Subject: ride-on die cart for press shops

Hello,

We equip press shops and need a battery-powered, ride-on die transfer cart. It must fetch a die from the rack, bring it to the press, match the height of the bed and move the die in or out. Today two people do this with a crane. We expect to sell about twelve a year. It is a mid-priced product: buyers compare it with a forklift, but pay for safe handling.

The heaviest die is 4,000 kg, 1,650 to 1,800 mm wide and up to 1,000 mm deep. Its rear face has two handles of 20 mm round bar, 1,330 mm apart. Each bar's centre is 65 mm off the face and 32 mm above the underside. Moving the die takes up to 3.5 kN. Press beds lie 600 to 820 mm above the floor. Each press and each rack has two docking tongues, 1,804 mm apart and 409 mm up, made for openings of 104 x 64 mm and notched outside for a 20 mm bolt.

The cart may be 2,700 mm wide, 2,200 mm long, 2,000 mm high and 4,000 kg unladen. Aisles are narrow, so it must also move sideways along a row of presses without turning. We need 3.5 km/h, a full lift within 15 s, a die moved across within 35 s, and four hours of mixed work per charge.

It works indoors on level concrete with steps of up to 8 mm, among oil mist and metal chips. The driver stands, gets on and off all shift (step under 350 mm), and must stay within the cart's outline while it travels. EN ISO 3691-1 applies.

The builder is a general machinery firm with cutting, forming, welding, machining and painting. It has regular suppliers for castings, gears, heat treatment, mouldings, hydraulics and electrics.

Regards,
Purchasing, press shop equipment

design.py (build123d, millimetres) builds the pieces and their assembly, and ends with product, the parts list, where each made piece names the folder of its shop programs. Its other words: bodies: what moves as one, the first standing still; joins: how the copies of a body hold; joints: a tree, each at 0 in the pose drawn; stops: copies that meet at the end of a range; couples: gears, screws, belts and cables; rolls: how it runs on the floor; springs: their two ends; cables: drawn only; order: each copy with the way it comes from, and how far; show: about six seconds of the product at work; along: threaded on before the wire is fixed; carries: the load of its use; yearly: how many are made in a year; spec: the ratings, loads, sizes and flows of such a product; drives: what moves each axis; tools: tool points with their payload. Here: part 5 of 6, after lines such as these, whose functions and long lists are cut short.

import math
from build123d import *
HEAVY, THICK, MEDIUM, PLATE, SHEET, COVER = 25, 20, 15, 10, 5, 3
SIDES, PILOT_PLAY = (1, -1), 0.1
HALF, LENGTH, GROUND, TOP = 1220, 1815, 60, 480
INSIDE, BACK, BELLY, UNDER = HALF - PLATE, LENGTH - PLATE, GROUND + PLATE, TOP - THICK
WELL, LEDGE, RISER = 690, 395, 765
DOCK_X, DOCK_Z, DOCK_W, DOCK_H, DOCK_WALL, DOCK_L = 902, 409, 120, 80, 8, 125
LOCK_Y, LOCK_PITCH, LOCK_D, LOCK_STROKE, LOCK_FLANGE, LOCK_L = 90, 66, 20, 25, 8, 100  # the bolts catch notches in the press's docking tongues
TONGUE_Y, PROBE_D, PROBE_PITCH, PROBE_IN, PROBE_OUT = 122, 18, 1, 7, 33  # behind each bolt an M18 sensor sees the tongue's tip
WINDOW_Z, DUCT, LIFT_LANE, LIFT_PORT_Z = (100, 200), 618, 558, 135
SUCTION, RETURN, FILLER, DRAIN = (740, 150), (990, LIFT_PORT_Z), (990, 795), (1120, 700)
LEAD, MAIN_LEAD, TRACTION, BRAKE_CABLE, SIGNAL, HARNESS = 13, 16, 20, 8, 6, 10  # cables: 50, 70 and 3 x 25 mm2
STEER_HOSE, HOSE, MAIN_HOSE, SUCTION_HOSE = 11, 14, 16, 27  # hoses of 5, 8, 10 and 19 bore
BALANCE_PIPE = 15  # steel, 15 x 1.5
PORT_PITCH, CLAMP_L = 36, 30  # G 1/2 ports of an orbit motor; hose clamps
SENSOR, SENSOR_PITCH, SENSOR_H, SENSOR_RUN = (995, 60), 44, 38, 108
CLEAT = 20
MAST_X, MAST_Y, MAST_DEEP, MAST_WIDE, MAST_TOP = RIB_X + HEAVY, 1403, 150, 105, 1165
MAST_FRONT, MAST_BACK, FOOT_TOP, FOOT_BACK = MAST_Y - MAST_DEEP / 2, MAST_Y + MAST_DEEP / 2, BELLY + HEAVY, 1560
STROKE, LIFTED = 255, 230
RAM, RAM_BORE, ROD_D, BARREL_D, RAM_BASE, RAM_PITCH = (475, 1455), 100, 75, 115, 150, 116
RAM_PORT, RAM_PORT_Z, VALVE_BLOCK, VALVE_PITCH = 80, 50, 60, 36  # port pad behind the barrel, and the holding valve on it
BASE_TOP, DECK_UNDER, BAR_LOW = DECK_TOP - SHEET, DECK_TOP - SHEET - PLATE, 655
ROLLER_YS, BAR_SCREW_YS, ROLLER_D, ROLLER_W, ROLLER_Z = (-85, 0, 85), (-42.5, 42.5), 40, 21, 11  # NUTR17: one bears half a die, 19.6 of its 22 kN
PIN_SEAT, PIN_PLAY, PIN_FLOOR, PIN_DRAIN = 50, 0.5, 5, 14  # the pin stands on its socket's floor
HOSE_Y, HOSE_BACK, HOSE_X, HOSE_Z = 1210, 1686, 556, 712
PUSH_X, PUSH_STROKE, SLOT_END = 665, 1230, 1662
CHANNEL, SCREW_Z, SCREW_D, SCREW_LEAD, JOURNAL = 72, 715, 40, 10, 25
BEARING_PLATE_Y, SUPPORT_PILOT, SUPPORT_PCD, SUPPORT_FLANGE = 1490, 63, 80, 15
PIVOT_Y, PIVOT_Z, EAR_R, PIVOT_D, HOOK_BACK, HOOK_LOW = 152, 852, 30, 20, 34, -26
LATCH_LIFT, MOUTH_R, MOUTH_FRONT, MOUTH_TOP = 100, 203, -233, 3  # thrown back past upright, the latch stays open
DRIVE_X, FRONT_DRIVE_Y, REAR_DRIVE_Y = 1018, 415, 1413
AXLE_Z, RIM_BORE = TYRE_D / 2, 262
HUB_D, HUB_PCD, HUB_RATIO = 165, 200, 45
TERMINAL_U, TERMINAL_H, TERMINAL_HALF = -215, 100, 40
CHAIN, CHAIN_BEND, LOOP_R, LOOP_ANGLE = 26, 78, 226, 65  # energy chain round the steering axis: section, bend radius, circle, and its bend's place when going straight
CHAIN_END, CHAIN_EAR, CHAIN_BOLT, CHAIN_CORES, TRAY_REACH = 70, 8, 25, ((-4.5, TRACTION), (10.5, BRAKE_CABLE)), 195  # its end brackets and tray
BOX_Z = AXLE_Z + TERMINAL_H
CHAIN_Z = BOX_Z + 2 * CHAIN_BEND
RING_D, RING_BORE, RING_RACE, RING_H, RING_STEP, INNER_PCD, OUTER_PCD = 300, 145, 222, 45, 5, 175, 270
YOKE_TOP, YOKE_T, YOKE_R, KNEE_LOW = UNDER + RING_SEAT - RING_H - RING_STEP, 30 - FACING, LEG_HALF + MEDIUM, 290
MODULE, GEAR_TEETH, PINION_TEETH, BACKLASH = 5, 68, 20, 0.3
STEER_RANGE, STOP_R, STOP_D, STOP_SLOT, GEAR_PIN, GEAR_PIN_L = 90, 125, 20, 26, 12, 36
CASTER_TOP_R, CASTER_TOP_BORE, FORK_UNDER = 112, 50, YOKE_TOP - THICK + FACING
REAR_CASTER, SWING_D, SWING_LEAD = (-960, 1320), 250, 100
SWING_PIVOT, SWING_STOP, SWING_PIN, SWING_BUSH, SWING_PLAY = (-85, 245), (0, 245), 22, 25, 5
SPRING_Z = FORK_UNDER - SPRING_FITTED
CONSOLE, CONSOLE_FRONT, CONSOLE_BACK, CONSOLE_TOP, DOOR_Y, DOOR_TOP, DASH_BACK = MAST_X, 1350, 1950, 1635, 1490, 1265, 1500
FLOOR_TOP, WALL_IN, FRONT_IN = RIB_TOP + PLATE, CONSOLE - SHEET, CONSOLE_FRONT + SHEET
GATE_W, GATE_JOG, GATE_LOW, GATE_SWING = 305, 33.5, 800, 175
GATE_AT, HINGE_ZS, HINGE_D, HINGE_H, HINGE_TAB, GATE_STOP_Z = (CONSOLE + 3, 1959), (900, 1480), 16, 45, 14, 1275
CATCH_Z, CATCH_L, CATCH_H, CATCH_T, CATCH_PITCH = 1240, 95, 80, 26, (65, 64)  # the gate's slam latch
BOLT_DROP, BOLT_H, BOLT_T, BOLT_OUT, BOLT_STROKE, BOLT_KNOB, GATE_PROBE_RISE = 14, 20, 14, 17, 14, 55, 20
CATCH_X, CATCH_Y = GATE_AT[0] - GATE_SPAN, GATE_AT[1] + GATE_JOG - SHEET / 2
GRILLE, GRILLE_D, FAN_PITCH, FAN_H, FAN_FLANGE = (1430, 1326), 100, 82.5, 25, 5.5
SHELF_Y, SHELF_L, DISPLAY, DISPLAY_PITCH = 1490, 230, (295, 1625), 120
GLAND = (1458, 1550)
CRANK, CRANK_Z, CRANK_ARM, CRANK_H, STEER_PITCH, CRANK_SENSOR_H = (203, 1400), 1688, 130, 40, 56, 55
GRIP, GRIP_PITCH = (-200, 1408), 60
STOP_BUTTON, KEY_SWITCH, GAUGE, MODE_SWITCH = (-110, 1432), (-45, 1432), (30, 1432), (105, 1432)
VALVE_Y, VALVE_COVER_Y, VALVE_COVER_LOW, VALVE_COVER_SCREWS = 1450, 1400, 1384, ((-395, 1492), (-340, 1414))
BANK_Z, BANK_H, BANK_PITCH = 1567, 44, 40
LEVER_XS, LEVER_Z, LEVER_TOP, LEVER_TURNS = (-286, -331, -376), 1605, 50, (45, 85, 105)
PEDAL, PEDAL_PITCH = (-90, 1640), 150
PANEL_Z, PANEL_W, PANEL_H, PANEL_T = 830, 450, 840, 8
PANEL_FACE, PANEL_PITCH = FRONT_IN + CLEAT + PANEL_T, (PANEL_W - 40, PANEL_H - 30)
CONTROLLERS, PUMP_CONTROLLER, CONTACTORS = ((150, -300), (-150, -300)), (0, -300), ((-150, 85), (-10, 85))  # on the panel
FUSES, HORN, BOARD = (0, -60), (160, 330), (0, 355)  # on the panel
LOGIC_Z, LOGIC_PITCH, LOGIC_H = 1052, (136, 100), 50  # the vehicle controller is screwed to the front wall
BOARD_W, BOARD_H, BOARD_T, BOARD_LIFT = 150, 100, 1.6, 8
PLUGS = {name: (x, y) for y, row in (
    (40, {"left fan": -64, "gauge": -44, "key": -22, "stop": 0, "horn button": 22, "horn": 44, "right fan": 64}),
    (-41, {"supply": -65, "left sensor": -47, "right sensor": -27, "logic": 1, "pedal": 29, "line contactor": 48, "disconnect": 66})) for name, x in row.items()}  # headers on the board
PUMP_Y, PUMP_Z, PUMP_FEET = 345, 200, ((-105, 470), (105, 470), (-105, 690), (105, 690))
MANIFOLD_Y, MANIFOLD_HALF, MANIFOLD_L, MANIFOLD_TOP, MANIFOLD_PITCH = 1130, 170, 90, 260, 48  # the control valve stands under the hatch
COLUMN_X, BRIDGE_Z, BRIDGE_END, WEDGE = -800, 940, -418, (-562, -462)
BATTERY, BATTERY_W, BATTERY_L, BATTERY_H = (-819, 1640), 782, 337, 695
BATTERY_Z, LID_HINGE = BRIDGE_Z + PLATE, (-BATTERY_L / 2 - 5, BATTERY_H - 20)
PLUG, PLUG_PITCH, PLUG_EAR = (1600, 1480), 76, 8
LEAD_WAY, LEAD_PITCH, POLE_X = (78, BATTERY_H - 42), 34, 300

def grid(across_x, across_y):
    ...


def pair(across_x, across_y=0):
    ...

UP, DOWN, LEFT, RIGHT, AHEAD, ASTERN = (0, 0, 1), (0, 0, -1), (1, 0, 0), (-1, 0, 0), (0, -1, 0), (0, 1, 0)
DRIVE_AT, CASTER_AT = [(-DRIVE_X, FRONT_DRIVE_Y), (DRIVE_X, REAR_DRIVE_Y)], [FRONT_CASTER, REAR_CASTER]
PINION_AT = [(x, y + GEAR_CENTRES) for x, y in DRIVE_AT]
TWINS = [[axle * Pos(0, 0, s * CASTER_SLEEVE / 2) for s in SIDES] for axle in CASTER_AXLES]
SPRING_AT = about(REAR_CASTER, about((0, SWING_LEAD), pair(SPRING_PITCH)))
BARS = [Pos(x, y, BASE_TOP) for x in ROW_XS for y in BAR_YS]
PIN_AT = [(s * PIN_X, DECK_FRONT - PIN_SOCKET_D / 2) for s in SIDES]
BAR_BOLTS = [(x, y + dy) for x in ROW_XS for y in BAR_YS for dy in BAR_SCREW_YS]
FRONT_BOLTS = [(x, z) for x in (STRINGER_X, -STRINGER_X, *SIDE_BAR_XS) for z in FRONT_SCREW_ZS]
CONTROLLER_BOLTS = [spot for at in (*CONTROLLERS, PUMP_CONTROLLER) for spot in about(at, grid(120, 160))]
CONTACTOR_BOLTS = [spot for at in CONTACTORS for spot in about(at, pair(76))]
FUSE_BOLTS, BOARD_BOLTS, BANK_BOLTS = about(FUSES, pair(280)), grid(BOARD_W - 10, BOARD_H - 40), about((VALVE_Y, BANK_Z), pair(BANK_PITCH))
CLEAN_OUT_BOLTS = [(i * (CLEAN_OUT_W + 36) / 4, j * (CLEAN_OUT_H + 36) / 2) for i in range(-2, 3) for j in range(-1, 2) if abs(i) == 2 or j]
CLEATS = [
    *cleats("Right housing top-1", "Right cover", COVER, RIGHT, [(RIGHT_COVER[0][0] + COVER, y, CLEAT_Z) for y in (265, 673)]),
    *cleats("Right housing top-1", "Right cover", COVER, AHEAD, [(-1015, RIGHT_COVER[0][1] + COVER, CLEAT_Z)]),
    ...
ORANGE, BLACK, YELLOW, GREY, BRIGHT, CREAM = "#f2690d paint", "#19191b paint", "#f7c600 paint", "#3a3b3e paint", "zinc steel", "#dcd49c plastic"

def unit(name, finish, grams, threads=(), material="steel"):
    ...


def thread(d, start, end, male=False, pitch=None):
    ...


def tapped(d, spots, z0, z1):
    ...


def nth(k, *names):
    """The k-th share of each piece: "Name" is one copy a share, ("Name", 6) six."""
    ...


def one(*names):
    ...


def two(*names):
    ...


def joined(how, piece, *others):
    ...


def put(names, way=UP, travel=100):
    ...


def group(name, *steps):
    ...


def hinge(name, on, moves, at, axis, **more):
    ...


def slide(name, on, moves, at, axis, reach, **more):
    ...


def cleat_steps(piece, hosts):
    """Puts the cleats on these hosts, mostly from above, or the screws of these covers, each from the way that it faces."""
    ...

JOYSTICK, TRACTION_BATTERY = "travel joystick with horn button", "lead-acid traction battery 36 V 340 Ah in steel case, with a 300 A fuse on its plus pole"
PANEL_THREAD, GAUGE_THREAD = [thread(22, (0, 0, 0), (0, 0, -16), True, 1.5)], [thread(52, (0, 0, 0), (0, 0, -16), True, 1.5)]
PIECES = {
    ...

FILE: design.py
    "Crank knob": unit("revolving knob 44, M8", "black plastic", 70, [thread(8, (0, 0, 0), (0, 0, -12), True)], "bakelite"),
    "Battery case": unit(TRACTION_BATTERY, YELLOW, 60000),
    "Battery cells": unit(TRACTION_BATTERY, "black plastic", 383000, material="PP"),
    "Battery hinge": unit(TRACTION_BATTERY, BLACK, 700),
    "Battery lid": unit(TRACTION_BATTERY, YELLOW, 6300),
    "Battery plug": unit("two-pole battery connector 350 A, mated pair", "yellow plastic", 550, material="PC"),
    "Traction controller": unit("AC motor controller 36 V 250 A with precharge and brake driver, CAN", "black plastic", 1700, material="aluminium"),
    "Pump controller": unit("AC motor controller 36 V 250 A with precharge and brake driver, CAN", "black plastic", 1700, material="aluminium"),
    "Vehicle controller": unit("two-channel safety vehicle controller 36 V, 16 coil drivers, CAN", "black plastic", 1100, tapped(5, grid(*LOGIC_PITCH), 0, 10), "aluminium"),
    "Contactor": unit("DC contactor 36 V 400 A with magnetic blow-out and mirror contact, coil 15 W", "black plastic", 1300, material="PBT-GF30"),
    "Fuse block": unit("fuse block with negative bus, three fuses 160 A and one 10 A", "black plastic", 900, material="PBT-GF30"),
    "Horn": unit("horn 36 V 12 W", BLACK, 250),
    "Fan": unit("fan 92 x 25 with finger guard, 36 V 3 W", "black plastic", 100, material="PBT-GF30"),
    "Stop button": unit("emergency stop button 22 mm, 2 NC, 36 V 10 A", "red plastic", 60, PANEL_THREAD, "PA6"),
    "Key switch": unit("key switch 22 mm, 36 V 10 A", "chrome", 70, PANEL_THREAD, "zinc"),
    "Mode switch": unit("selector switch 22 mm, 3 positions, 36 V 6 A", "black plastic", 45, PANEL_THREAD, "PA6"),
    "Switch nut": unit("panel nut M22 x 1.5", BRIGHT, 12, [thread(22, (0, 0, 0), (0, 0, 6), pitch=1.5)]),
    "Battery gauge": unit("discharge indicator with hour meter 52 mm, 36 V", "black plastic", 110, GAUGE_THREAD, "PC"),
    "Gauge nut": unit("panel nut M52 x 1.5", "black plastic", 8, [thread(52, (0, 0, 0), (0, 0, 6), pitch=1.5)], "PA6"),
    "Grip base": unit(JOYSTICK, "black rubber", 500, material="aluminium"),
    "Travel grip": unit(JOYSTICK, "aluminium", 350, material="aluminium"),
    "Display": unit("vehicle display 7 inch, 36 V 8 W, on its bracket", "black plastic", 900, tapped(6, pair(0, DISPLAY_PITCH), 0, 14), "aluminium"),
    "Pedal": unit("presence foot switch, 2 NO, 36 V 6 A", BLACK, 900, material="aluminium"),
    "Deck sensor": unit("inductive proximity switch 36 V, three-wire PNP 200 mA, 35 mm range", "black plastic", 130, material="PBT-GF30"),
}

ENDS, HANDS = ((1, "front"), (2, "rear")), ((1, "left"), (2, "right"))
DECK_FRAME = [*one("Deck base", "Hatch ledge", "Backrest", ("Cross beam", 3)), *two("Fork", ("Roller stub", 2), "Stringer", "Cheek doubler", "Gusset", "Inner side bar", "Outer side bar", ("Track", 2), ("Under strap", 2),
              ("Outrigger", 2), "Bearing plate", "Rod socket", "Cheek cap", "Cheek block", "Cheek bar", "Side stop")]
ROLLER_COUNT = len(BARS) * len(ROLLER_YS)
BODIES = {
    "frame": one("Belly plate"),
    "deck": [*DECK_FRAME, *one("Front plate", ("Front plate screw", len(FRONT_BOLTS)), "Deck plate", "Hatch", ("Hatch screw with thread lock", 4), ("Roller bar", len(BARS)), ("Die roller", ROLLER_COUNT), ("Roller pin", ROLLER_COUNT),
                               ("Roller bar screw", len(BAR_BOLTS))),
             *two("Side spindle", "Lift rod", "Thrust pad", "Rod ring", "Rod pin", ("Mast roller", 4), ("Mast pad", 2), "Screw hood", "Tail plate", ("Tail screw", 4), "Pin socket", "Deck screw with thread lock", "Rest buffer", "Support unit", ("Support screw", 4), "Pusher motor",
                  ("Pusher motor screw", 2), "Bell housing", "Bearing housing", ("Housing screw", 4), ("Housing washer", 4), "Front bearing outer ring", "Front buffer", "Rear buffer", "Fork grommet", "Tail grommet", ("Deck clamp", 3), ("Deck clamp screw", 3))],
    "crank": one("Steering crank", "Steering shaft", "Crank pin", "Crank screw", "Crank knob"),
    "grip": one("Travel grip"),
    "lid": one("Battery lid"),
    "gate": [*one("Gate", "Gate stop", ("Hinge knuckle", 2), "Gate latch", ("Gate latch screw", 4)), "Hip pad-3"],
    "gate bolt": one("Gate bolt"),
    **{f"lever {k}": nth(k, "Valve lever", "Lever rod") for k in (1, 2, 3)},
}
JOINTS = [
    slide("lift", "frame", "deck", (0, MAST_Y, DECK_UNDER), UP, [-LIFTED, STROKE - LIFTED]),
    hinge("steering crank", "frame", "crank", (*CRANK, CRANK_Z), UP),
    hinge("travel grip", "frame", "grip", (*GRIP, CONSOLE_TOP), LEFT, range=[-20, 20], holds_by="hand"),
    hinge("battery lid", "frame", "lid", (BATTERY[0], BATTERY[1] + LID_HINGE[0], BATTERY_Z + LID_HINGE[1]), LEFT, range=[0, 100], holds_by="hand"),
    hinge("gate", "frame", "gate", (*GATE_AT, HINGE_ZS[0] + HINGE_H), DOWN, range=[0, GATE_SWING], after={"gate bolt": BOLT_STROKE}, holds_by=one("Gate bolt", "Gate keeper"), lifts_off=True),
    slide("gate bolt", "gate", "gate bolt", (CATCH_X, CATCH_Y - CATCH_T / 2, CATCH_Z - BOLT_DROP), LEFT, [0, BOLT_STROKE], holds_by="hand"),
    *[hinge(f"valve lever {k}", "frame", f"lever {k}", (x, VALVE_Y, LEVER_Z), LEFT, range=[-15, 15], holds_by="hand") for k, x in enumerate(LEVER_XS, 1)],
]
COUPLES = []  # wires link crank and levers to their axes, so they stand as joints of their own
STOPS = [{"joint": "lift", "at": -LIFTED, "between": ["Rest buffer-1", "Left housing top-1"]}, {"joint": "gate", "at": 0, "between": ["Gate stop-1", "Console shell-1"]},
         *[{"joint": "gate bolt", "at": end, "between": one("Gate bolt", "Gate latch")} for end in (0, BOLT_STROKE)]]
# Lift: two bores of 100, 24 l/min, rated at 40 bar, relieved at 50. Pushers: 40 cm3 at 270 rpm on a 10 mm lead, rated at 14 bar, relieved at 25.
# Steering: 200 cm3 through 3.4:1, each motor on its own section, rated at 110 bar, relieved at 140; the laden front tyre takes 875 N m at a friction of 0.7.
# Wheels: 2.5 kW at 2,500 rpm through 45:1; both pull 11.5 kN at peak, and swinging the laden casters round from rest takes about 6.
# The lift names one of its two cylinders and is rated for both, and its brake is the holding valve
DRIVEN = [{"joint": "lift", "by": one("Lift cylinder", "Lift rod"), "rated": 60000, "peak": 75000, "speed": 25, "brake": True}]
JOINS = [
    *joined("weld", "Belly plate-1", *two("Cross member", "Main rib", "Side rib", "Mast foot", "Mast stay"), *one("Bumper", "Rear plate", "Left inner wall", "Right inner wall")),
    *joined("weld", "Bumper-1", *two("Main rib", "Side rib", "Corner plate"), *one("Left inner wall", "Right inner wall", "Left skirt", "Right skirt")),
    *joined("weld", "Rear plate-1", *two("Main rib", "Side rib", "Ledge angle"), *one("Left inner wall", "Right inner wall", "Left skirt", "Right skirt", "Left housing top", "Right housing top")),
    *[join for k in (1, 2) for join in joined("weld", f"Cross member-{k}", *two("Main rib", "Side rib"), *one("Left inner wall", "Right inner wall"))],
    *joined("weld", "Tank floor-1", *two("Tank bulkhead"), *one("Left inner wall", "Left skirt")),
    *joined("weld", "Operator floor-1", *two("Main rib"), "Console shell-1"),
    *joined("weld", "Console shell-1", *two("Grille", "Grab handle", "Panel rail", "Hinge pintle"), *one("Display shelf", "Console back", "Gate keeper")),
    # Console and tie are the mast's cross members: seams run up each web, over its top, down the rear flange and along the stay
    *joined("weld", "Console shell-1", *two("Mast web", "Mast stay"), "Mast flange-2", "Mast flange-4", "Mast tie-1"),
    *joined("weld", "Gate-1", *one("Gate stop", ("Hinge knuckle", 2))), ["Hip pad-3", "Gate-1", "glue"],
    ["Lead grommet-1", "Console shell-1", "press"], ["Lead grommet-2", "Battery case-1", "press"],
    *joined("weld", "Caster top-1", *two("Caster leg")),
    *joined("weld", "Swing top-1", *two("Swing leg"), "Spring seat-1"),
    *joined("weld", "Swing bridge-1", *two("Swing arm"), "Spring seat-2"),
    *[[f"Swing bush-{k}", f"Swing arm-{k}", "press"] for k in (1, 2)],
    *[[f"Cleat-{k}", cleat[0], "weld"] for k, cleat in enumerate(CLEATS, 1)],
    ["Strap hanger-1", "Right housing top-1", "weld"], ["Cover cap-1", "Right cover-1", "weld"], ["Dial-1", "Dial box-1", "glue"], ["Floor mat-1", "Operator floor-1", "glue"],
    *joined("glue", "Console shell-1", *two("Hip pad")),
    *joined("press", "Panel-1", *one(("Standoff", 4))),  # self-clinching
    ["Edge trim-1", "Operator floor-1", "glue"], ["Pedal grommet-1", "Operator floor-1", "press"], ["Hose grommet-1", "Cross member-2", "press"],
    *[[f"Ring bed-{k}", f"{hand} housing top-1", "glue"] for k, hand in enumerate(("Right", "Left", "Left", "Right"), 1)],
    *joined("weld", "Tower wrap-1", *one("Tower foot", "Column wall", "Battery tray", "Pocket back", "Pocket end")),
    *joined("weld", "Column wall-1", *one("Tower foot", "Battery tray")),
    *joined("weld", "Battery tray-1", *one("Pocket back", "Pocket end", "Battery stop")),
    *joined("weld", "Pocket end-1", *one("Pocket back", "Tower tie")),
    ["Battery hinge-1", "Battery case-1", "weld"], ["Battery case-1", "Battery tray-1", "rests"],
    ["Crank pin-1", "Steering crank-1", "press"],  # spring pins are 0.5 over their holes when free, and drawn as fitted
    *joined("weld", "Deck base-1", *one(("Cross beam", 3), "Hatch ledge"), *two("Fork", "Stringer", "Cheek doubler", "Gusset", "Inner side bar", "Outer side bar", ("Outrigger", 2), "Bearing plate", "Rod socket", "Cheek block", "Side stop")),
    *joined("weld", "Cross beam-1", *two("Stringer")),
    *joined("weld", "Front plate-1", *two("Pin socket")),
    *[[f"Roller pin-{k + 1}", f"Roller bar-{k // len(ROLLER_YS) + 1}", "press"] for k in range(ROLLER_COUNT)],
]

for (k, hand), s in zip(HANDS, SIDES):
    wall, top, skirt = (f"{hand.capitalize()} {piece}-1" for piece in ("inner wall", "housing top", "skirt"))
    bulkheads = two("Tank bulkhead" if s > 0 else "Bulkhead")
    flanges, tracks, straps, outriggers, stubs, cheeks, sides = (nth(k, (piece, 2)) for piece in ("Mast flange", "Track", "Under strap", "Outrigger", "Roller stub", "Latch cheek", "Carriage side"))
    JOINS += [
        *joined("weld", wall, *bulkheads, *nth(k, "Ledge angle", "Corner plate")),
        *joined("weld", top, *bulkheads, skirt, *nth(k, "Ledge angle", "Corner plate", "Guide bar")),
        *joined("weld", f"Ledge angle-{k}", *bulkheads),
        *joined("weld", skirt, *bulkheads, f"Corner plate-{k}"),
        [f"Docking socket-{k}", f"Corner plate-{k}", "weld"],
        *joined("weld", f"Mast web-{k}", *flanges, *nth(k, "Mast foot", "Main rib")),
        *[[flange, other, "weld"] for flange in flanges for other in nth(k, "Mast foot", "Main rib")],
        *joined("weld", f"Mast foot-{k}", *nth(k, "Main rib", "Side rib"), "Cross member-2"),
        *joined("weld", f"Mast stay-{k}", f"Main rib-{k}", flanges[1]),
        *joined("weld", f"Fork-{k}", *stubs, *straps, *outriggers, *one("Backrest", ("Cross beam", 3)), *nth(k, "Cheek doubler", "Cheek cap", "Cheek block")),
        *joined("weld", f"Cheek bar-{k}", f"Fork-{k}", *stubs),
        [f"Gusset-{k}", f"Cheek doubler-{k}", "weld"],
        *joined("weld", f"Inner side bar-{k}", tracks[0], *straps, *outriggers, f"Bearing plate-{k}"),
        *joined("weld", f"Outer side bar-{k}", tracks[1], *straps, f"Bearing plate-{k}"),
        *[[roller, stubs[n // 2], "press"] for n, roller in enumerate(nth(k, ("Mast roller", 4)))],
        *[[grommet, plate, "press"] for grommet, plate in zip(nth(k, ("Cable grommet", 3), "Fork grommet", "Tail grommet"), (top, top, wall, *nth(k, "Fork", "Inner side bar")))],
        *[[pad, stub, "glue"] for pad, stub in zip(nth(k, ("Mast pad", 2)), stubs)],
        [f"Thrust pad-{k}", "Deck base-1", "glue"], [f"Rod ring-{k}", f"Rod socket-{k}", "glue"], [f"Rod ring-{k}", f"Lift rod-{k}", "press"], [f"Rod pin-{k}", f"Rod socket-{k}", "press"],
        *joined("weld", f"Carriage top-{k}", *sides, f"Pusher blade-{k}"),
        *[[pad, sides[n // 2], "glue"] for n, pad in enumerate(nth(k, ("Carriage pad", 4)))],
        *joined("press", f"Pusher blade-{k}", *nth(k, ("Latch bush", 2))),
        *[[cheek, other, "weld"] for cheek in cheeks for other in nth(k, "Latch hook", "Latch strap")],
        *joined("press", f"Ball screw-{k}", *nth(k, "Front bearing inner ring", "Screw key")),
        [f"Front buffer-{k}", f"Bearing housing-{k}", "glue"], [f"Rear buffer-{k}", f"Support unit-{k}", "glue"],
    ]
    BODIES |= {
        f"{hand} pusher": nth(k, "Carriage top", ("Carriage side", 2), "Pusher blade", "Ball nut", ("Cam follower", 4), ("Follower nut", 4), ("Carriage pad", 4), ("Latch bush", 2), "Rest screw", "Rest nut"),
        f"{hand} screw": nth(k, "Ball screw", "Screw key", "Support bearing", "Lock nut", "Screw hub", "Coupling hub", "Coupling spider", ("Coupling screw", 2), "Pusher motor shaft", "Front bearing inner ring"),
        f"{hand} latch": nth(k, "Latch hook", ("Latch cheek", 2), "Latch strap", "Latch pin", ("Latch washer", 2), ("Latch screw", 2)),
        f"{hand} pin": nth(k, "Retaining pin"),
        f"{hand} lock": nth(k, "Lock bolt"),
    }
    JOINTS += [
        slide(f"{hand} pusher", "deck", f"{hand} pusher", (s * PUSH_X, PIVOT_Y, SCREW_Z), ASTERN, [0, PUSH_STROKE]),
        hinge(f"{hand} screw", "deck", f"{hand} screw", (s * PUSH_X, BEARING_PLATE_Y, SCREW_Z), ASTERN),
        hinge(f"{hand} latch", f"{hand} pusher", f"{hand} latch", (s * PUSH_X, PIVOT_Y, PIVOT_Z), RIGHT, range=[0, LATCH_LIFT], holds_by="hand"),
        slide(f"{hand} pin", "deck", f"{hand} pin", (*PIN_AT[k - 1], DECK_UNDER), UP, [0, PIN_SEAT + 10], comes_out=True),
        slide(f"{hand} lock", "frame", f"{hand} lock", (s * (DOCK_X + DOCK_W / 2), LOCK_Y, DOCK_Z), (s, 0, 0), [0, LOCK_STROKE]),
    ]
    COUPLES.append({"follows": f"{hand} screw", "drive": f"{hand} pusher", "ratio": -360 / SCREW_LEAD, "between": nth(k, "Ball screw", "Ball nut"), "unit": True})
    STOPS += [{"joint": f"{hand} pusher", "at": 0, "between": [sides[0], f"Front buffer-{k}"]}, {"joint": f"{hand} pusher", "at": PUSH_STROKE, "between": [sides[0], f"Rear buffer-{k}"]},
              *[{"joint": f"{hand} lock", "at": end, "between": nth(k, "Lock bolt", "Lock solenoid")} for end in (0, LOCK_STROKE)],
              *[{"joint": f"{hand} latch", "at": angle, "between": nth(k, "Latch hook", stop)} for angle, stop in ((0, "Rest screw"), (LATCH_LIFT, "Pusher blade"))]]
    DRIVEN += [{"joint": f"{hand} pusher", "by": nth(k, "Pusher motor", "Pusher motor shaft"), "rated": 4000, "peak": 7500, "speed": 45},
               {"joint": f"{hand} lock", "by": nth(k, "Lock solenoid", "Lock bolt"), "rated": 25, "peak": 40, "speed": 100}]

BODIES |= {
    "front caster": one("Caster top", ("Caster leg", 2), "Caster inner ring", ("Caster top screw", 8), ("Caster bearing", 2), ("Axle shim", 2), "Caster axle", "Axle washer", "Axle screw"),
    "rear caster": [*one("Swing top", "Spring seat"), *two("Swing leg", "Swing pin", ("Swing shim", 2), "Swing washer", "Swing screw", "Caster spring"), *nth(2, "Caster inner ring", ("Caster top screw", 8))],
    "rear swing": ["Swing bridge-1", *two("Swing arm", "Swing bush", "Swing bearing"), *nth(2, "Spring seat", ("Axle shim", 2), "Caster axle", "Axle washer", "Axle screw")],
}
SWING = math.floor(10 * math.degrees(SWING_PLAY / (SWING_STOP[0] - SWING_PIVOT[0]))) / 10
JOINTS += [*[hinge(f"{end} swivel", "frame", f"{end} caster", (*caster, YOKE_TOP + RING_H / 2), UP) for (_, end), caster in zip(ENDS, CASTER_AT)],
           hinge("rear swing", "rear caster", "rear swing", (REAR_CASTER[0], REAR_CASTER[1] + SWING_PIVOT[0], SWING_PIVOT[1]), LEFT, range=[0, SWING])]
STOPS.append({"joint": "rear swing", "at": 0, "between": ["Swing arm-1", "Swing pin-2"]})
SPRINGS = [{"copy": f"Caster spring-{k}", "from": ["rear caster", [*spot, FORK_UNDER]], "to": ["rear swing", [*spot, SPRING_Z]]} for k, spot in enumerate(SPRING_AT, 1)]
WHEELS = [[f"{end} drive", f"Tyre-{k}"] for k, end in ENDS]

for (_, end), fork, kind, twins in zip(ENDS, ("front caster", "rear swing"), ("Caster", "Swing"), TWINS):
    for (k, hand), twin in zip(HANDS, twins):
        wheel = f"{end} caster {hand} wheel"
        BODIES[wheel] = nth(k, f"{kind} wheel", f"{kind} tread")
        JOINTS.append(hinge(wheel, fork, wheel, [round(v, 1) for v in twin.position], LEFT))
        WHEELS.append([wheel, f"{kind} tread-{k}"])

for (k, end), drive, pinion in zip(ENDS, DRIVE_AT, PINION_AT):
    JOINS += [
        *joined("weld", f"Yoke top-{k}", *nth(k, "Yoke leg", ("Yoke gusset", 2), "Steering spindle")), *joined("weld", f"Yoke leg-{k}", *nth(k, ("Yoke gusset", 2), "Chain tray")),
        [f"Rim band-{k}", f"Wheel disc-{k}", "weld"], [f"Tyre band-{k}", f"Rim band-{k}", "press"],
        [f"Steering stop-{k}", f"{'Right' if end == 'front' else 'Left'} housing top-1", "weld"], *joined("press", f"Gear pin-{k}", *nth(k, "Steering gear", "Steering spindle")),
    ]
    BODIES |= {
        f"{end} yoke": nth(k, "Yoke top", "Yoke leg", ("Yoke gusset", 2), "Steering spindle", "Steering inner ring", ("Yoke screw", 8), "Steering gear", "Gear pin", ("Gear screw", 6), "Gearbox spindle", ("Gearbox screw", 6),
                           "Traction stator", ("Traction motor screw", 4), "Brake", ("Brake screw", 3), "Chain tray", "Chain end", ("Chain end screw", 2)) + (one("Pointer post", "Pointer", "Pointer screw") if end == "rear" else []),
        f"{end} pinion": nth(k, "Steering pinion", "Steering motor shaft", "Pinion washer", "Pinion screw"),
        f"{end} wheel": nth(k, "Gearbox hub", "Wheel disc", "Rim band", "Tyre band", "Tyre", ("Wheel screw", 8)),
        f"{end} rotor": nth(k, "Traction rotor", "Sun shaft"),
    }
    JOINTS += [
        hinge(f"{end} steering", "frame", f"{end} yoke", (*drive, UNDER - RING_H / 2), UP, range=[-STEER_RANGE, STEER_RANGE]),
        hinge(f"{end} pinion", "frame", f"{end} pinion", (*pinion, UNDER), UP),
        hinge(f"{end} drive", f"{end} yoke", f"{end} wheel", (*drive, AXLE_Z), LEFT),
        hinge(f"{end} rotor", f"{end} yoke", f"{end} rotor", (*drive, AXLE_Z), LEFT),
    ]
    COUPLES += [{"follows": f"{end} pinion", "drive": f"{end} steering", "ratio": -GEAR_TEETH / PINION_TEETH, "between": nth(k, "Steering pinion", "Steering gear")},
                {"follows": f"{end} rotor", "drive": f"{end} drive", "ratio": -HUB_RATIO, "between": nth(k, "Sun shaft", "Gearbox hub"), "unit": True}]
    STOPS += [{"joint": f"{end} steering", "at": s * STEER_RANGE, "between": nth(k, "Steering gear", "Steering stop")} for s in SIDES]
    DRIVEN += [{"joint": f"{end} steering", "by": nth(k, "Steering motor", "Steering motor shaft"), "rated": 950, "peak": 1200, "speed": 25},
               {"joint": f"{end} drive", "by": nth(k, "Traction stator", "Traction rotor"), "rated": 390, "peak": 1090, "speed": 335, "brake": True}]


def drive_steps(k):
    end = ENDS[k - 1][1]
    out, back = (RIGHT, LEFT) if k == 1 else (LEFT, RIGHT)
    return [
        group(f"{end} rim", put(nth(k, "Rim band")), put(nth(k, "Wheel disc"), out, 100)),
        group(f"{end} wheel", put([f"@{end} rim"]), put(nth(k, "Tyre band", "Tyre"), out, 190)),
        group(f"{end} yoke", put(nth(k, "Yoke top")), put(nth(k, "Yoke leg"), DOWN, 30), put(nth(k, ("Yoke gusset", 2)), DOWN, 120), put(nth(k, "Chain tray"), AHEAD, 30),
              put(nth(k, "Steering spindle"), UP, 30)),
        group(f"{end} drive module", put([f"@{end} yoke"]), put(nth(k, "Steering inner ring", "Steering outer ring"), UP, 130), put(nth(k, ("Yoke screw", 8)), UP, 70),
              put(nth(k, "Gearbox spindle", "Gearbox hub", "Sun shaft"), out, 70), put(nth(k, ("Gearbox screw", 6)), back, 65), put(nth(k, "Traction stator", "Traction rotor"), back, 40),
              put(nth(k, ("Traction motor screw", 4)), back, 180), put(nth(k, "Brake"), back, 40), put(nth(k, ("Brake screw", 3)), back, 45),
              put(nth(k, "Chain end"), UP, 40), put(nth(k, ("Chain end screw", 2)), AHEAD, 40), put([f"@{end} wheel"], out, 260), put(nth(k, ("Wheel screw", 8)), out, 150)),
        {**put([f"@{end} drive module"], DOWN, 560), "turn": {"at": [*DRIVE_AT[k - 1], UNDER], "axis": list(UP), "angle": 90 * out[0]}},
    ]


def caster_steps(k, kind, *fork):
    """After the steps that make its fork, a caster gets its ring and its wheels."""
    end = ENDS[k - 1][1]
    out, back = (LEFT, RIGHT) if k == 1 else (RIGHT, LEFT)
    return [
        group(f"{end} caster", *fork, put(nth(k, "Caster inner ring", "Caster outer ring"), UP, 30), put(nth(k, ("Caster top screw", 8)), UP, 70),
              *[put(nth(n, f"{kind} wheel", f"{kind} tread", f"{kind} bearing"), DOWN, 350) for n in (1, 2)], put(nth(k, ("Axle shim", 2)), DOWN, 200),
              put(nth(k, "Caster axle"), back, 185), put(nth(k, "Axle washer"), out, 20), put(nth(k, "Axle screw"), out, 30)),
        put([f"@{end} caster"], DOWN, 470),
    ]


def pusher_steps(k):
    hand = HANDS[k - 1][1]
    followers, nuts, pads = (nth(k, (piece, 4)) for piece in ("Cam follower", "Follower nut", "Carriage pad"))
    return [
        group(f"{hand} carriage frame", put(nth(k, "Carriage top")), put(nth(k, ("Carriage side", 2)), DOWN, 30), put(nth(k, "Pusher blade"), UP, 30)),
        group(f"{hand} carriage", put([f"@{hand} carriage frame"]), put(followers[:2] + pads[:2], LEFT, 30), put(followers[2:] + pads[2:], RIGHT, 30), put(nuts[:2], RIGHT, 15), put(nuts[2:], LEFT, 15)),
        group(f"{hand} pusher", put(nth(k, "Ball screw", "Ball nut")), put([f"@{hand} carriage"], UP, 120), put(nth(k, "Front bearing inner ring", "Front bearing outer ring"), AHEAD, 25)),
        group(f"{hand} coupling", put(nth(k, "Screw hub")), put(nth(k, "Coupling spider"), ASTERN, 25), put(nth(k, "Coupling hub"), ASTERN, 25)),
        group(f"{hand} rest", put(nth(k, "Rest screw")), put(nth(k, "Rest nut"), ASTERN, 25)),
        group(f"{hand} latch", put(nth(k, "Latch hook")), put(nth(k, ("Latch cheek", 2))[:1], LEFT, 30), put(nth(k, ("Latch cheek", 2))[1:], RIGHT, 30), put(nth(k, "Latch strap"), UP, 30)),
    ]


def each_side(*names, travel=60):
    return [put(nth(1, *names), LEFT, travel), put(nth(2, *names), RIGHT, travel)]


ORDER = [
    group("console", put(one("Console shell")), put(two("Panel rail"), ASTERN, 450), put(nth(1, "Grille"), RIGHT, 30), put(nth(2, "Grille"), LEFT, 30), *each_side("Grab handle"), put(one("Display shelf"), LEFT, 30),
          *cleat_steps("Cleat", ["Console shell-1"]), put(one("Console back", "Mast tie"), ASTERN, 350), put(two("Hinge pintle"), ASTERN, 30), put(one("Gate keeper"), RIGHT, 30)),
    *[group(f"{hand} mast", put(nth(k, "Mast web")), put([f"Mast flange-{2 * k - 1}"], AHEAD, 30), put([f"Mast flange-{2 * k}"], ASTERN, 30)) for k, hand in HANDS],
    group("left top", put(one("Left housing top")), put(nth(2, "Steering stop"), UP, 30), *cleat_steps("Cleat", ["Left housing top-1"])),
    group("right top", put(one("Right housing top")), put(one("Strap hanger"), DOWN, 30), put(nth(1, "Steering stop"), UP, 30), *cleat_steps("Cleat", ["Right housing top-1"])),
    group("left corner", put(nth(1, "Corner plate")), put(nth(1, "Docking socket"), ASTERN, 30)),
    group("right corner", put(nth(2, "Corner plate")), put(nth(2, "Docking socket"), ASTERN, 30)),
    put(one("Belly plate")), put(two("Cross member")), put(two("Main rib", "Side rib"), UP, 200), put(one("Bumper"), AHEAD), put(one("Rear plate"), ASTERN), put(one("Left inner wall", "Right inner wall"), UP, 450),
    put(two("Mast foot"), UP, 350), put(["@left mast", "@right mast"], UP, 350), put(two("Mast stay"), UP, 400), put(two("Ledge angle"), UP, 150),
    put(two("Tank bulkhead"), LEFT, 550), put(two("Bulkhead"), RIGHT, 550), put(one("Tank floor"), LEFT, 550), put(["@left corner", "@right corner"], UP, 150), put(["@left top", "@right top"], UP, 450),
    put(one("Left skirt"), LEFT), put(one("Right skirt"), RIGHT), put(two("Guide bar")), put(one("Operator floor"), ASTERN, 550), put(["@console"], ASTERN, 550),

    {"put": one(("Ring bed", 4)), "in_place": "poured"},
    put([*[f"Cable grommet-{n}" for n in (1, 2, 4, 5)], "Pedal grommet-1", "Drain plug-1", *two("Energy chain")], DOWN, 30), put(two(("Energy chain screw", 2)), DOWN, 40),
    put(["Cable grommet-3"], RIGHT, 30), put(["Cable grommet-6"], LEFT, 30), put(one("Hose grommet"), AHEAD, 30),
    *[{"put": nth(k, piece), "path": [[-s * clear, 0, 0], [0, 0, -DOCK_Z]]} for piece, clear in (("Tongue sensor", PROBE_IN + 5), ("Sensor nut", PROBE_OUT + 5)) for k, s in enumerate(SIDES, 1)], put(one("Gate sensor"), RIGHT, 20), put(["Sensor nut-3"], RIGHT, 45),
    put(one("Edge trim"), UP, 30), *each_side("Lock solenoid", "Lock bolt", travel=40), *each_side(("Lock screw", 2), travel=25),
    put(two("Steering motor", "Steering motor shaft"), DOWN, 460), put(two(("Steering motor screw", 2)), DOWN, 130),
    group("front fork", put(one("Caster top")), put(two("Caster leg"), DOWN, 30)),
    group("rear fork", put(one("Swing top")), put([*two("Swing leg"), "Spring seat-1"], DOWN, 30)),
    group("swing arms", put(one("Swing bridge")), put(two("Swing arm"), DOWN, 30), put(["Spring seat-2"], UP, 30)), group("swing", put(["@swing arms"]), *each_side("Swing bush", travel=20)),
    *drive_steps(1), *drive_steps(2), *caster_steps(1, "Caster", put(["@front fork"])),
    *caster_steps(2, "Swing", put(["@rear fork"]), put(two("Caster spring"), DOWN, 30), put(["@swing"], DOWN, 130), put(nth(1, ("Swing shim", 2)), AHEAD, 60), put(two("Swing pin"), LEFT, 220),
                  put(nth(2, ("Swing shim", 2)), RIGHT, 20), put(two("Swing washer"), RIGHT, 20), put(two("Swing screw"), RIGHT, 30)),
    put(two(("Steering ring screw", 8), ("Caster ring screw", 8)), UP, 50), put(two("Steering gear"), UP, 60), put(two("Gear pin", ("Gear screw", 6)), UP, 45),
    put(two("Steering pinion"), UP, 60), put(two("Pinion washer"), UP, 20), put(two("Pinion screw"), UP, 30),
    put(two("Steering encoder"), UP, 30), put(two("Encoder arm"), UP, 60), put(two(("Encoder screw", 2), ("Encoder arm screw", 2)), UP, 25),
    put(one("Static strap"), RIGHT, 20), put(one("Strap clamp"), RIGHT, 20), put(one("Strap screw"), RIGHT, 35),
    group("right cover", put(one("Right cover")), put(one("Cover cap"), UP, 30)), group("rear cover", put(one("Rear cover")), *cleat_steps("Cleat", ["Rear cover-1"])),
    put(["@right cover", "@rear cover", "Caster cover-1"]), *cleat_steps("Cover screw", ["Right cover", "Rear cover", "Caster cover"]),
    put(one("Dial box")), *cleat_steps("Cover screw", ["Dial box"]), put(one("Dial")), put(one("Pointer post")), put(one("Pointer")), put(one("Pointer screw")),
    put([*two("Deck sensor"), "Filler cap-1"]), put([*two(("Sensor screw", 2)), *one(("Filler screw", 3))], UP, 45), {"put": two("Tank fitting"), "path": [[-60, 0, 0], [0, 0, 400]]},
    put(one("Tank gasket"), RIGHT, 30), put(one("Tank cover"), RIGHT, 30), put(one(("Tank cover screw", len(CLEAN_OUT_BOLTS))), RIGHT, 25),
    *[group(f"{hand} ram", put(nth(k, "Lift cylinder", "Lift rod")), put(one(flanged), ASTERN, 30), put(nth(k, ("Holding valve screw", 4)), ASTERN, 85))
      for (k, hand), flanged in zip(HANDS, ("Holding valve", "Port block"))],
    put(one("Pump unit", "Control valve"), UP, 300), put(one(("Pump screw", 4), ("Control valve screw", 2)), UP, 30), put(["@left ram", "@right ram"], UP, 400), put(two(("Cylinder screw", 4)), UP, 50),

    *pusher_steps(1), *pusher_steps(2),
    *[group(f"{hand} fork", put(nth(k, "Fork")), put(nth(k, ("Roller stub", 2), "Cheek cap"), way, 40), put(nth(k, "Cheek bar"), way, 100)) for (k, hand), way in zip(HANDS, (RIGHT, LEFT))],
    *[group(f"side bar {n}", put([bar]), put([f"Track-{n}"], way, 30)) for n, (bar, way) in enumerate(zip(two("Inner side bar", "Outer side bar"), (LEFT, RIGHT, RIGHT, LEFT)), 1)],
    group("deck frame", put(one("Deck base")), {"put": ["@left fork", "@right fork"], "from": ASTERN, "travel": 1800}, put(one(("Cross beam", 3)), DOWN, 300), put(two("Stringer"), DOWN, 200),
          put([f"@side bar {n}" for n in (1, 2, 3, 4)], DOWN, 150), put([*two(("Outrigger", 2), "Bearing plate", "Rod socket"), "Hatch ledge-1"], DOWN, 150), put(two(("Under strap", 2)), DOWN, 150),
          put(one("Backrest", ("Cheek block", 2)), AHEAD, 40), put(two("Cheek doubler"), UP, 420), put(two("Gusset", "Side stop"), UP, 420)),
    *[group(f"roller bar {n}", put(nth(n, "Roller bar")), put(nth(n, ("Die roller", 3)), UP, 45), put(nth(n, ("Roller pin", 3)), RIGHT, 45)) for n in range(1, len(BARS) + 1)],
    group("front weldment", put(one("Front plate")), put(two("Pin socket"), AHEAD, 30)),
    group("front end", put(["@front weldment"]), put(two("Bearing housing"), ASTERN, 30), put(two(("Housing washer", 4)), AHEAD, 20), put(two(("Housing screw", 4)), AHEAD, 40), put(two("Front buffer"), ASTERN, 30)),
    group("deck", put(["@deck frame"]), *[put(nth(k, ("Mast roller", 4))[first::2], way, 70) for first in (0, 1) for k, way in ((1, RIGHT), (2, LEFT))],
          put(nth(1, ("Mast pad", 2)), RIGHT, 25), put(nth(2, ("Mast pad", 2)), LEFT, 25), put(two("Thrust pad"), DOWN, 70), put(two("Rod ring"), DOWN, 30),
          *each_side("Fork grommet", travel=35), put(nth(1, "Tail grommet"), RIGHT, 30), put(nth(2, "Tail grommet"), LEFT, 30), put(two(("Deck clamp", 3)), DOWN, 130), put(two(("Deck clamp screw", 3)), DOWN, 110),
          {"put": two("Support unit", "Support bearing"), "path": [[0, -60, 0], [0, 0, -130]]}, put(two("Bell housing"), ASTERN, 260), put(two(("Support screw", 4)), AHEAD, 55), {"put": two("Rear buffer"), "path": [[0, -20, 0], [0, 0, -130]]},
          put(["@left pusher", "@right pusher"], AHEAD, 1620), put(two("Screw hood"), AHEAD, 1500), put(["@front end"], AHEAD, 70), put(one(("Front plate screw", len(FRONT_BOLTS))), AHEAD, 45),
          put(two("Lock nut"), ASTERN, 260), {"put": two("Screw key"), "path": [[-6, 0, 0], [0, 240, 0]]}, put(["@left coupling", "@right coupling"], ASTERN, 240),
          put(two("Pusher motor", "Pusher motor shaft"), ASTERN, 200), put(two(("Pusher motor screw", 2)), ASTERN, 150), put(two(("Coupling screw", 2)), DOWN, 70), put(two("Tail plate"), ASTERN, 30), put(two(("Tail screw", 4)), ASTERN, 35),
          {"put": one("Deck plate"), "path": [[0, 0, 215], [0, -1800, 0]]}, put([*[f"@roller bar {n + 1}" for n in range(len(BARS))], "Hatch-1", *two("Deck screw with thread lock")], UP, 40),
          put(one(("Roller bar screw", len(BAR_BOLTS)), ("Hatch screw with thread lock", 4)), UP, 45), put(two("Rest buffer"), DOWN, 30), *each_side("Side spindle", travel=140),
          put(["Latch bush-1", "Latch bush-3"], LEFT, 15), put(["Latch bush-2", "Latch bush-4"], RIGHT, 15),
          put(["@left rest", "@right rest"], AHEAD, 30), put(["@left latch", "@right latch"], UP, 90), put(two("Latch pin"), LEFT, 60), put(["Latch washer-1", "Latch washer-3"], LEFT, 20), put(["Latch washer-2", "Latch washer-4"], RIGHT, 20),
          put(["Latch screw-1", "Latch screw-3"], LEFT, 30), put(["Latch screw-2", "Latch screw-4"], RIGHT, 30)),
    put(["@deck"], UP, 1400), put(two("Rod pin"), ASTERN, 300), put(two("Retaining pin"), UP, 70),

    group("panel", put(one("Panel")), put(one(("Standoff", 4)), AHEAD, 25), put(one(("Traction controller", 2), "Pump controller", ("Contactor", 2), "Fuse block", "Horn", "Interlock board"), ASTERN, 30),
          put(one(("Panel screw", len(CONTROLLER_BOLTS + CONTACTOR_BOLTS + FUSE_BOLTS) + 1), ("Board screw", 4)), ASTERN, 75)),
    {"put": ["@panel"], "path": [[0, 5, 0], [0, 0, 1250]]}, put(one(("Panel rail screw", 4)), ASTERN, 80), put(one("Vehicle controller"), ASTERN, 200), put(one(("Vehicle controller screw", 4)), AHEAD, 20),
    put(nth(1, "Fan"), RIGHT, 40), put(nth(2, "Fan"), LEFT, 40), put(nth(1, ("Fan screw", 2)), RIGHT, 40), put(nth(2, ("Fan screw", 2)), LEFT, 40),
    put(one("Lever bank", ("Valve lever", 3), "Lead grommet"), RIGHT, 60), {"put": two("Lever bank screw"), "path": [[45, 0, 0], [0, 0, 100]]}, put(one("Valve cover"), UP, 300), *cleat_steps("Cover screw", ["Valve cover"]), put(two("Valve cover screw"), UP, 20),
    group("controls", put(one("Console top")), put(one("Stop button", "Key switch", "Mode switch", "Battery gauge", "Grip base", "Travel grip"), UP, 70), put(one(("Switch nut", 3), "Gauge nut"), DOWN, 60),
          put(one("Crank sensor", "Steering shaft"), DOWN, 100), put(one(("Grip screw", 4), ("Crank sensor screw", 4)), UP, 25)),
    put(["@controls"], UP, 150), *cleat_steps("Cover screw", ["Console top"]), put(one("Steering crank"), UP, 40), put(one("Crank pin"), AHEAD, 30), put(one("Crank screw", "Crank knob", ("Lever rod", 3)), UP, 25),
    put(one("Cable gland"), LEFT, 20), put(one("Display")), put(two("Display screw"), DOWN, 25), put(one("Console door"), ASTERN, 350), *cleat_steps("Cover screw", ["Console door"]),
    put(one("Floor mat", "Pedal")), put(two("Pedal screw"), UP, 50), put(nth(1, "Hip pad"), RIGHT, 40), put(nth(2, "Hip pad"), LEFT, 40),
    group("gate frame", put(one("Gate")), put(two("Hinge knuckle"), LEFT, 30), put(one("Gate stop"), AHEAD, 30)), group("gate", put(["@gate frame"]), put(["Hip pad-3"], AHEAD, 30)),
    {"put": ["@gate"], "turn": {"at": [*GATE_AT, GATE_LOW], "axis": list(DOWN), "angle": 90}, "path": [[0, 0, 40], [0, 300, 0]]}, put(one("Gate latch", "Gate bolt"), LEFT, 40), put(one(("Gate latch screw", 4)), ASTERN, 25),

    group("tower", put(one("Tower wrap")), put(one("Tower foot"), ASTERN, 400), put(one("Column wall"), ASTERN, 400), put(one("Battery tray"), UP, 720),
          put(one("Pocket end"), LEFT, 40), put(one("Pocket back"), ASTERN, 40), put(one("Battery stop"), UP, 470), put(one("Tower tie"), LEFT, 40), *cleat_steps("Cleat", ["Pocket end-1"])),
    {"put": ["@tower"], "path": [[0, 0, 1], [-400, 0, 0], [0, 0, 200]]}, put(one(("Tower screw", 4)), UP, 60), *cleat_steps("Cover screw", ["Tower tie"]), put(one("Battery plug"), LEFT, 40), *cleat_steps("Cover screw", ["Battery plug"]),
    group("battery", put(one("Battery case", "Battery cells", "Battery hinge", "Battery lid")), put(["Lead grommet-2"], LEFT, 20)), put(["@battery"], UP, 720),
]


def run(d, corners, body="frame"):
    """Points with directions along straight runs through the corners, with bends of 3.3 diameters."""
    spots, points = [Vector(*c) for c in corners], []
    ways = [(b - a).normalized() for a, b in zip(spots, spots[1:])]
    marks = [(spots[0], ways[0])]
    for spot, before, after in zip(spots[1:], ways, ways[1:]):
        reach = 3.3 * d * math.tan(math.radians(before.get_angle(after)) / 2)
        marks += [(spot - before * reach, before), (spot + after * reach, after)]
    for spot, way in marks + [(spots[-1], ways[-1])]:
        if not points or (spot - Vector(*points[-1][1])).length > 2:
            points.append([body, [round(v, 1) for v in spot], [round(v, 3) for v in way]])
    return points


def route(start, *legs):
    """Corners from start on; each leg names the coordinates that change."""
    corners = [tuple(start)]
    for leg in legs:
        corners.append(tuple(leg.get(axis, old) for axis, old in zip("xyz", corners[-1])))
    return corners


def to(**leg):
    return leg


def cable(d, start, *legs, then=(), finish="black rubber", body="frame"):
    return {"d": d, "finish": finish, "through": run(d, route(start, *legs), body) + list(then)}

def on_panel(spot, du=0, dv=0, height=30):
    return (-spot[0] - du, PANEL_FACE + height, PANEL_Z + spot[1] + dv)


def from_board(plug, *legs, d=SIGNAL):
    return cable(d, on_panel(BOARD, *PLUGS[plug], BOARD_LIFT + BOARD_T + 12), *legs)


def from_logic(column, row, *legs, d=SIGNAL):
    """A cable from one of the vehicle controller's sockets."""
    return cable(d, (18.5 * column, LOGIC_FACE, LOGIC_Z + 25 * row), *legs)


def from_valve(column, row, d, *legs, **more):
    """A hose from one of the ports in the control valve's front face."""
    return cable(d, (MANIFOLD_PITCH * column, MANIFOLD_Y, LIFT_PORT_Z + MANIFOLD_PITCH * row), *legs, **more)


def yoke_loop(k, offset=0):
    """From its anchor the energy chain runs forward round the steering axis, turns down, and comes back to the motor's terminal box; offset is a cable's place in it."""
    (x, y), yoke, radius = DRIVE_AT[k - 1], f"{ENDS[k - 1][1]} yoke", LOOP_R - offset
    inward, points = -math.copysign(1, x), []
    for body, angle, z, way in (("frame", LOOP_ANGLE, CHAIN_Z, 1), ("frame", LOOP_ANGLE + math.degrees(CHAIN_BEND / LOOP_R), BOX_Z + CHAIN_BEND, 0), (yoke, LOOP_ANGLE, BOX_Z, -1)):
        cos, sin = math.cos(math.radians(angle)), math.sin(math.radians(angle))
        points.append([body, [round(v, 1) for v in (x + inward * radius * cos, y - radius * sin, z)], [round(v, 3) for v in (-inward * way * sin, -way * cos, abs(way) - 1)]])
    return [*points, [yoke, [x - inward * (TERMINAL_U + offset), y - CHAIN_END, BOX_Z], list(ASTERN)]]


# Cables are tied into looms, and run in split conduit through the frame's windows; ties and conduit are left off
RED, UPPER_LANE, LOWER_LANE, LOGIC_FACE = "red rubber", 1432, 1470, FRONT_IN + LOGIC_H
PLUG_X, SWITCH_Z, PORT_Z = BRIDGE_END + CLEAT + 30, CONSOLE_TOP - 48, 378
PAD_Y, PAD_Z = RAM[1] + RAM_PORT + VALVE_BLOCK / 2, FOOT_TOP + RAM_PORT_Z
FUSE_TOP, CONTROLLER_TOP, CONTROLLER_LOW = (PANEL_Z + v for v in (FUSES[1] + 35, PUMP_CONTROLLER[1] + 90, PUMP_CONTROLLER[1] - 90))
CABLES = [
    *[c for finish, s, drop in ((RED, 1, (to(x=150), to(z=1100), to(y=1413, z=1020), to(z=PANEL_Z + CONTACTORS[0][1] + 55))), ("black rubber", -1, (to(x=-170), to(z=940), to(x=-120, y=1413, z=850), to(z=FUSE_TOP)))) for c in (
        cable(MAIN_LEAD, (BATTERY[0] + POLE_X, BATTERY[1] + LEAD_WAY[0] - s * LEAD_PITCH / 2, BATTERY_Z + LEAD_WAY[1]), to(x=-395), to(x=-364, z=1657), to(x=-280), to(z=1582),
              to(x=PLUG_X, z=PLUG[1] + 14 * s), to(y=PLUG[0] + 45), finish=finish),
        cable(MAIN_LEAD, (PLUG_X, PLUG[0] - 45, PLUG[1] + 14 * s), to(y=VALVE_Y), *drop, finish=finish))],
    cable(MAIN_LEAD, on_panel(CONTACTORS[0], 45, -42), to(x=-CONTACTORS[1][0] + 45), finish=RED),
    cable(MAIN_LEAD, on_panel(CONTACTORS[1], 45, -42), to(x=-93), to(z=FUSE_TOP), finish=RED),
    *[cable(LEAD, on_panel(FUSES, 100 * k + 18 * s, -35), *([to(z=710), to(x=-150 * k - 18 * s, z=645)] if k else []), to(z=CONTROLLER_TOP), finish=finish) for k in (-1, 0, 1) for s, finish in zip(SIDES, (RED, "black rubber"))],
    cable(SIGNAL, on_panel(CONTACTORS[0], -45, -42), to(x=220), to(z=PANEL_Z + FUSES[1] + 28), to(x=130), finish=RED),
    *[cable(d, (x, 1413, CONTROLLER_LOW), to(z=250), to(x=lane, y=1300), to(y=760), to(y=660, z=290), to(y=y), to(x=-45)) for d, x, lane, y in ((TRACTION, -20, -192, 560), (SIGNAL, -45, -214, 515))],

    from_board("supply", to(y=LOWER_LANE), to(z=PANEL_Z + FUSES[1]), to(y=PANEL_FACE + 50)),
    *[from_board(plug, to(y=UPPER_LANE), to(z=z), to(x=spot[0]), to(z=end)) for plug, spot, z, end in (("key", KEY_SWITCH, 1420, SWITCH_Z), ("stop", STOP_BUTTON, 1395, SWITCH_Z))],
    from_board("gauge", to(y=UPPER_LANE), to(z=SWITCH_Z - 2)),
    from_board("horn button", to(y=UPPER_LANE), to(z=1370), to(x=GRIP[0] + 8, y=1395), to(z=CONSOLE_TOP - 55)),
    from_board("horn", to(y=1450), to(x=-HORN[0], z=PANEL_Z + HORN[1]), to(y=PANEL_FACE + 42)),
    *[from_board(f"{hand} fan", to(y=UPPER_LANE), to(x=s * 230), to(z=GRILLE[1] - 46)) for (_, hand), s in zip(HANDS, SIDES)],
    from_board("logic", to(y=1450), to(z=LOGIC_Z + 25), to(y=LOGIC_FACE), d=HARNESS),
    *[from_board(plug, to(y=LOWER_LANE), to(x=-u, z=PANEL_Z + v), to(y=PANEL_FACE + 66)) for plug, (u, v) in zip(("disconnect", "line contactor"), CONTACTORS)],
    from_board("pedal", to(y=LOWER_LANE), to(z=240), to(x=PEDAL[0], y=PEDAL[1]), to(z=FLOOR_TOP)),
    *[from_board(f"{hand} sensor", to(y=LOWER_LANE), to(z=SENSOR_RUN - 3.5), to(y=1610), to(x=s * 626), to(y=SENSOR[1] - 2), to(x=s * 740), to(x=s * 800, y=36), to(x=s * SENSOR[0]), to(z=370), to(y=SENSOR[1], z=430), to(z=TOP))
      for (_, hand), s in zip(HANDS, SIDES)],

    from_logic(3, 1, to(y=UPPER_LANE), to(x=MODE_SWITCH[0]), to(z=SWITCH_Z)),
    from_logic(3, 0, to(y=UPPER_LANE), to(x=120), to(z=1400), to(x=CRANK[0], y=CRANK[1], z=1500), to(z=CONSOLE_TOP - SHEET - CRANK_SENSOR_H)),
    from_logic(3, -1, to(y=LOWER_LANE), to(x=190), to(z=1500), to(y=GLAND[0], z=GLAND[1]), to(x=DISPLAY[0] + 5), to(z=1612), to(y=DISPLAY[1] - 92)),
    from_logic(-3, 1, to(y=UPPER_LANE), to(x=-100), to(z=1400), to(x=GRIP[0] - 10, y=1392, z=1520), to(z=CONSOLE_TOP - 55)),
    from_logic(-3, 0, to(y=LOWER_LANE), to(x=-200), to(z=PLUG[1]), to(x=LEVER_XS[0]), to(z=BANK_Z - BANK_H / 2)),
    from_logic(-3, -1, to(y=LOWER_LANE - 8), to(x=-210), to(z=PLUG[1] - 18), to(x=-278), to(y=1530), to(z=CATCH_Z + GATE_PROBE_RISE), to(y=1700), to(x=-315, y=1770), to(y=CATCH_Y - CATCH_T / 2),
               to(x=6 - CONSOLE - PLATE - PROBE_OUT)),
    from_logic(1, -1, to(y=LOWER_LANE), to(z=580), to(y=PANEL_FACE + 65)),
    *[cable(SIGNAL, on_panel(PUMP_CONTROLLER, 30 * s, 0, 65), to(y=LOWER_LANE), to(x=-120 * s), to(y=PANEL_FACE + 65)) for s in SIDES],
    from_logic(0, -2, to(y=LOWER_LANE), to(z=175), to(y=MANIFOLD_Y + MANIFOLD_L), d=HARNESS),
    from_logic(2, -1, to(y=LOWER_LANE + 8), to(z=190), to(y=1600), to(x=350), to(x=410, y=PAD_Y - 10, z=PAD_Z + 55), to(x=RAM[0] - 18)),
    *[from_logic(2 * s, -2, to(y=LOWER_LANE), to(z=SENSOR_RUN), to(y=1616), to(x=s * 632), to(y=SENSOR[1] + 4), to(x=s * 787), to(z=DOCK_Z), to(y=TONGUE_Y), to(x=s * (DOCK_X - DOCK_W / 2 - PROBE_OUT))) for s in SIDES],
    *[from_logic(3 * s, -2, to(y=LOWER_LANE), to(z=SENSOR_RUN + 3.5), to(y=1610), to(x=s * 626), to(y=SENSOR[1] - 2), to(x=s * 740), to(x=s * 800, y=44), to(x=s * 1100), to(z=DOCK_Z), to(y=LOCK_Y),
                 to(x=s * (DOCK_X + DOCK_W / 2 + LOCK_L))) for s in SIDES],

    cable(SUCTION_HOSE, (60, *SUCTION), to(x=WELL - 25)),
    from_valve(0, 1, MAIN_HOSE, to(y=PUMP_Y + 450)),
    from_valve(2, 0, MAIN_HOSE, to(y=RETURN[0]), to(x=WELL - 25)),
    from_valve(3, 0, MAIN_HOSE, to(y=1070), to(x=LIFT_LANE), to(y=1400), to(y=1480, z=PAD_Z), to(y=PAD_Y), to(x=RAM[0] + VALVE_BLOCK / 2)),
    cable(BALANCE_PIPE, (RAM[0] - VALVE_BLOCK / 2, PAD_Y, PAD_Z), to(x=400), to(x=320, y=1650, z=175), to(x=-320), to(x=-400, y=PAD_Y, z=PAD_Z), to(x=VALVE_BLOCK / 2 - RAM[0]), finish=BRIGHT),
]

for k, way in enumerate(SIDES):
    for s in SIDES:
        on_deck = run(HOSE, route((s * MANIFOLD_PITCH * (2 + k), MANIFOLD_Y, HOSE_Z + way * PORT_PITCH / 2), to(y=HOSE_Y), to(x=s * HOSE_X), to(y=HOSE_BACK), to(x=s * (PUSH_X - 42))), "deck")
        CABLES.append(from_valve(s * (2 + k), 2, HOSE, to(y=MANIFOLD_Y - 20), then=on_deck))
    CABLES += [
        from_valve(-2 - k, 1, STEER_HOSE, to(y=960 + 20 * k), to(x=-DRIVE_X - way * PORT_PITCH / 2), to(z=PORT_Z), to(y=PINION_AT[0][1] + 42)),
        from_valve(2 + k, 1, STEER_HOSE, to(y=1035 + 40 * k), to(x=645 - 19 * k), to(y=1756 + 14 * k), to(x=755), to(z=PORT_Z), to(x=DRIVE_X - way * PORT_PITCH / 2), to(y=PINION_AT[1][1] + 42)),
    ]
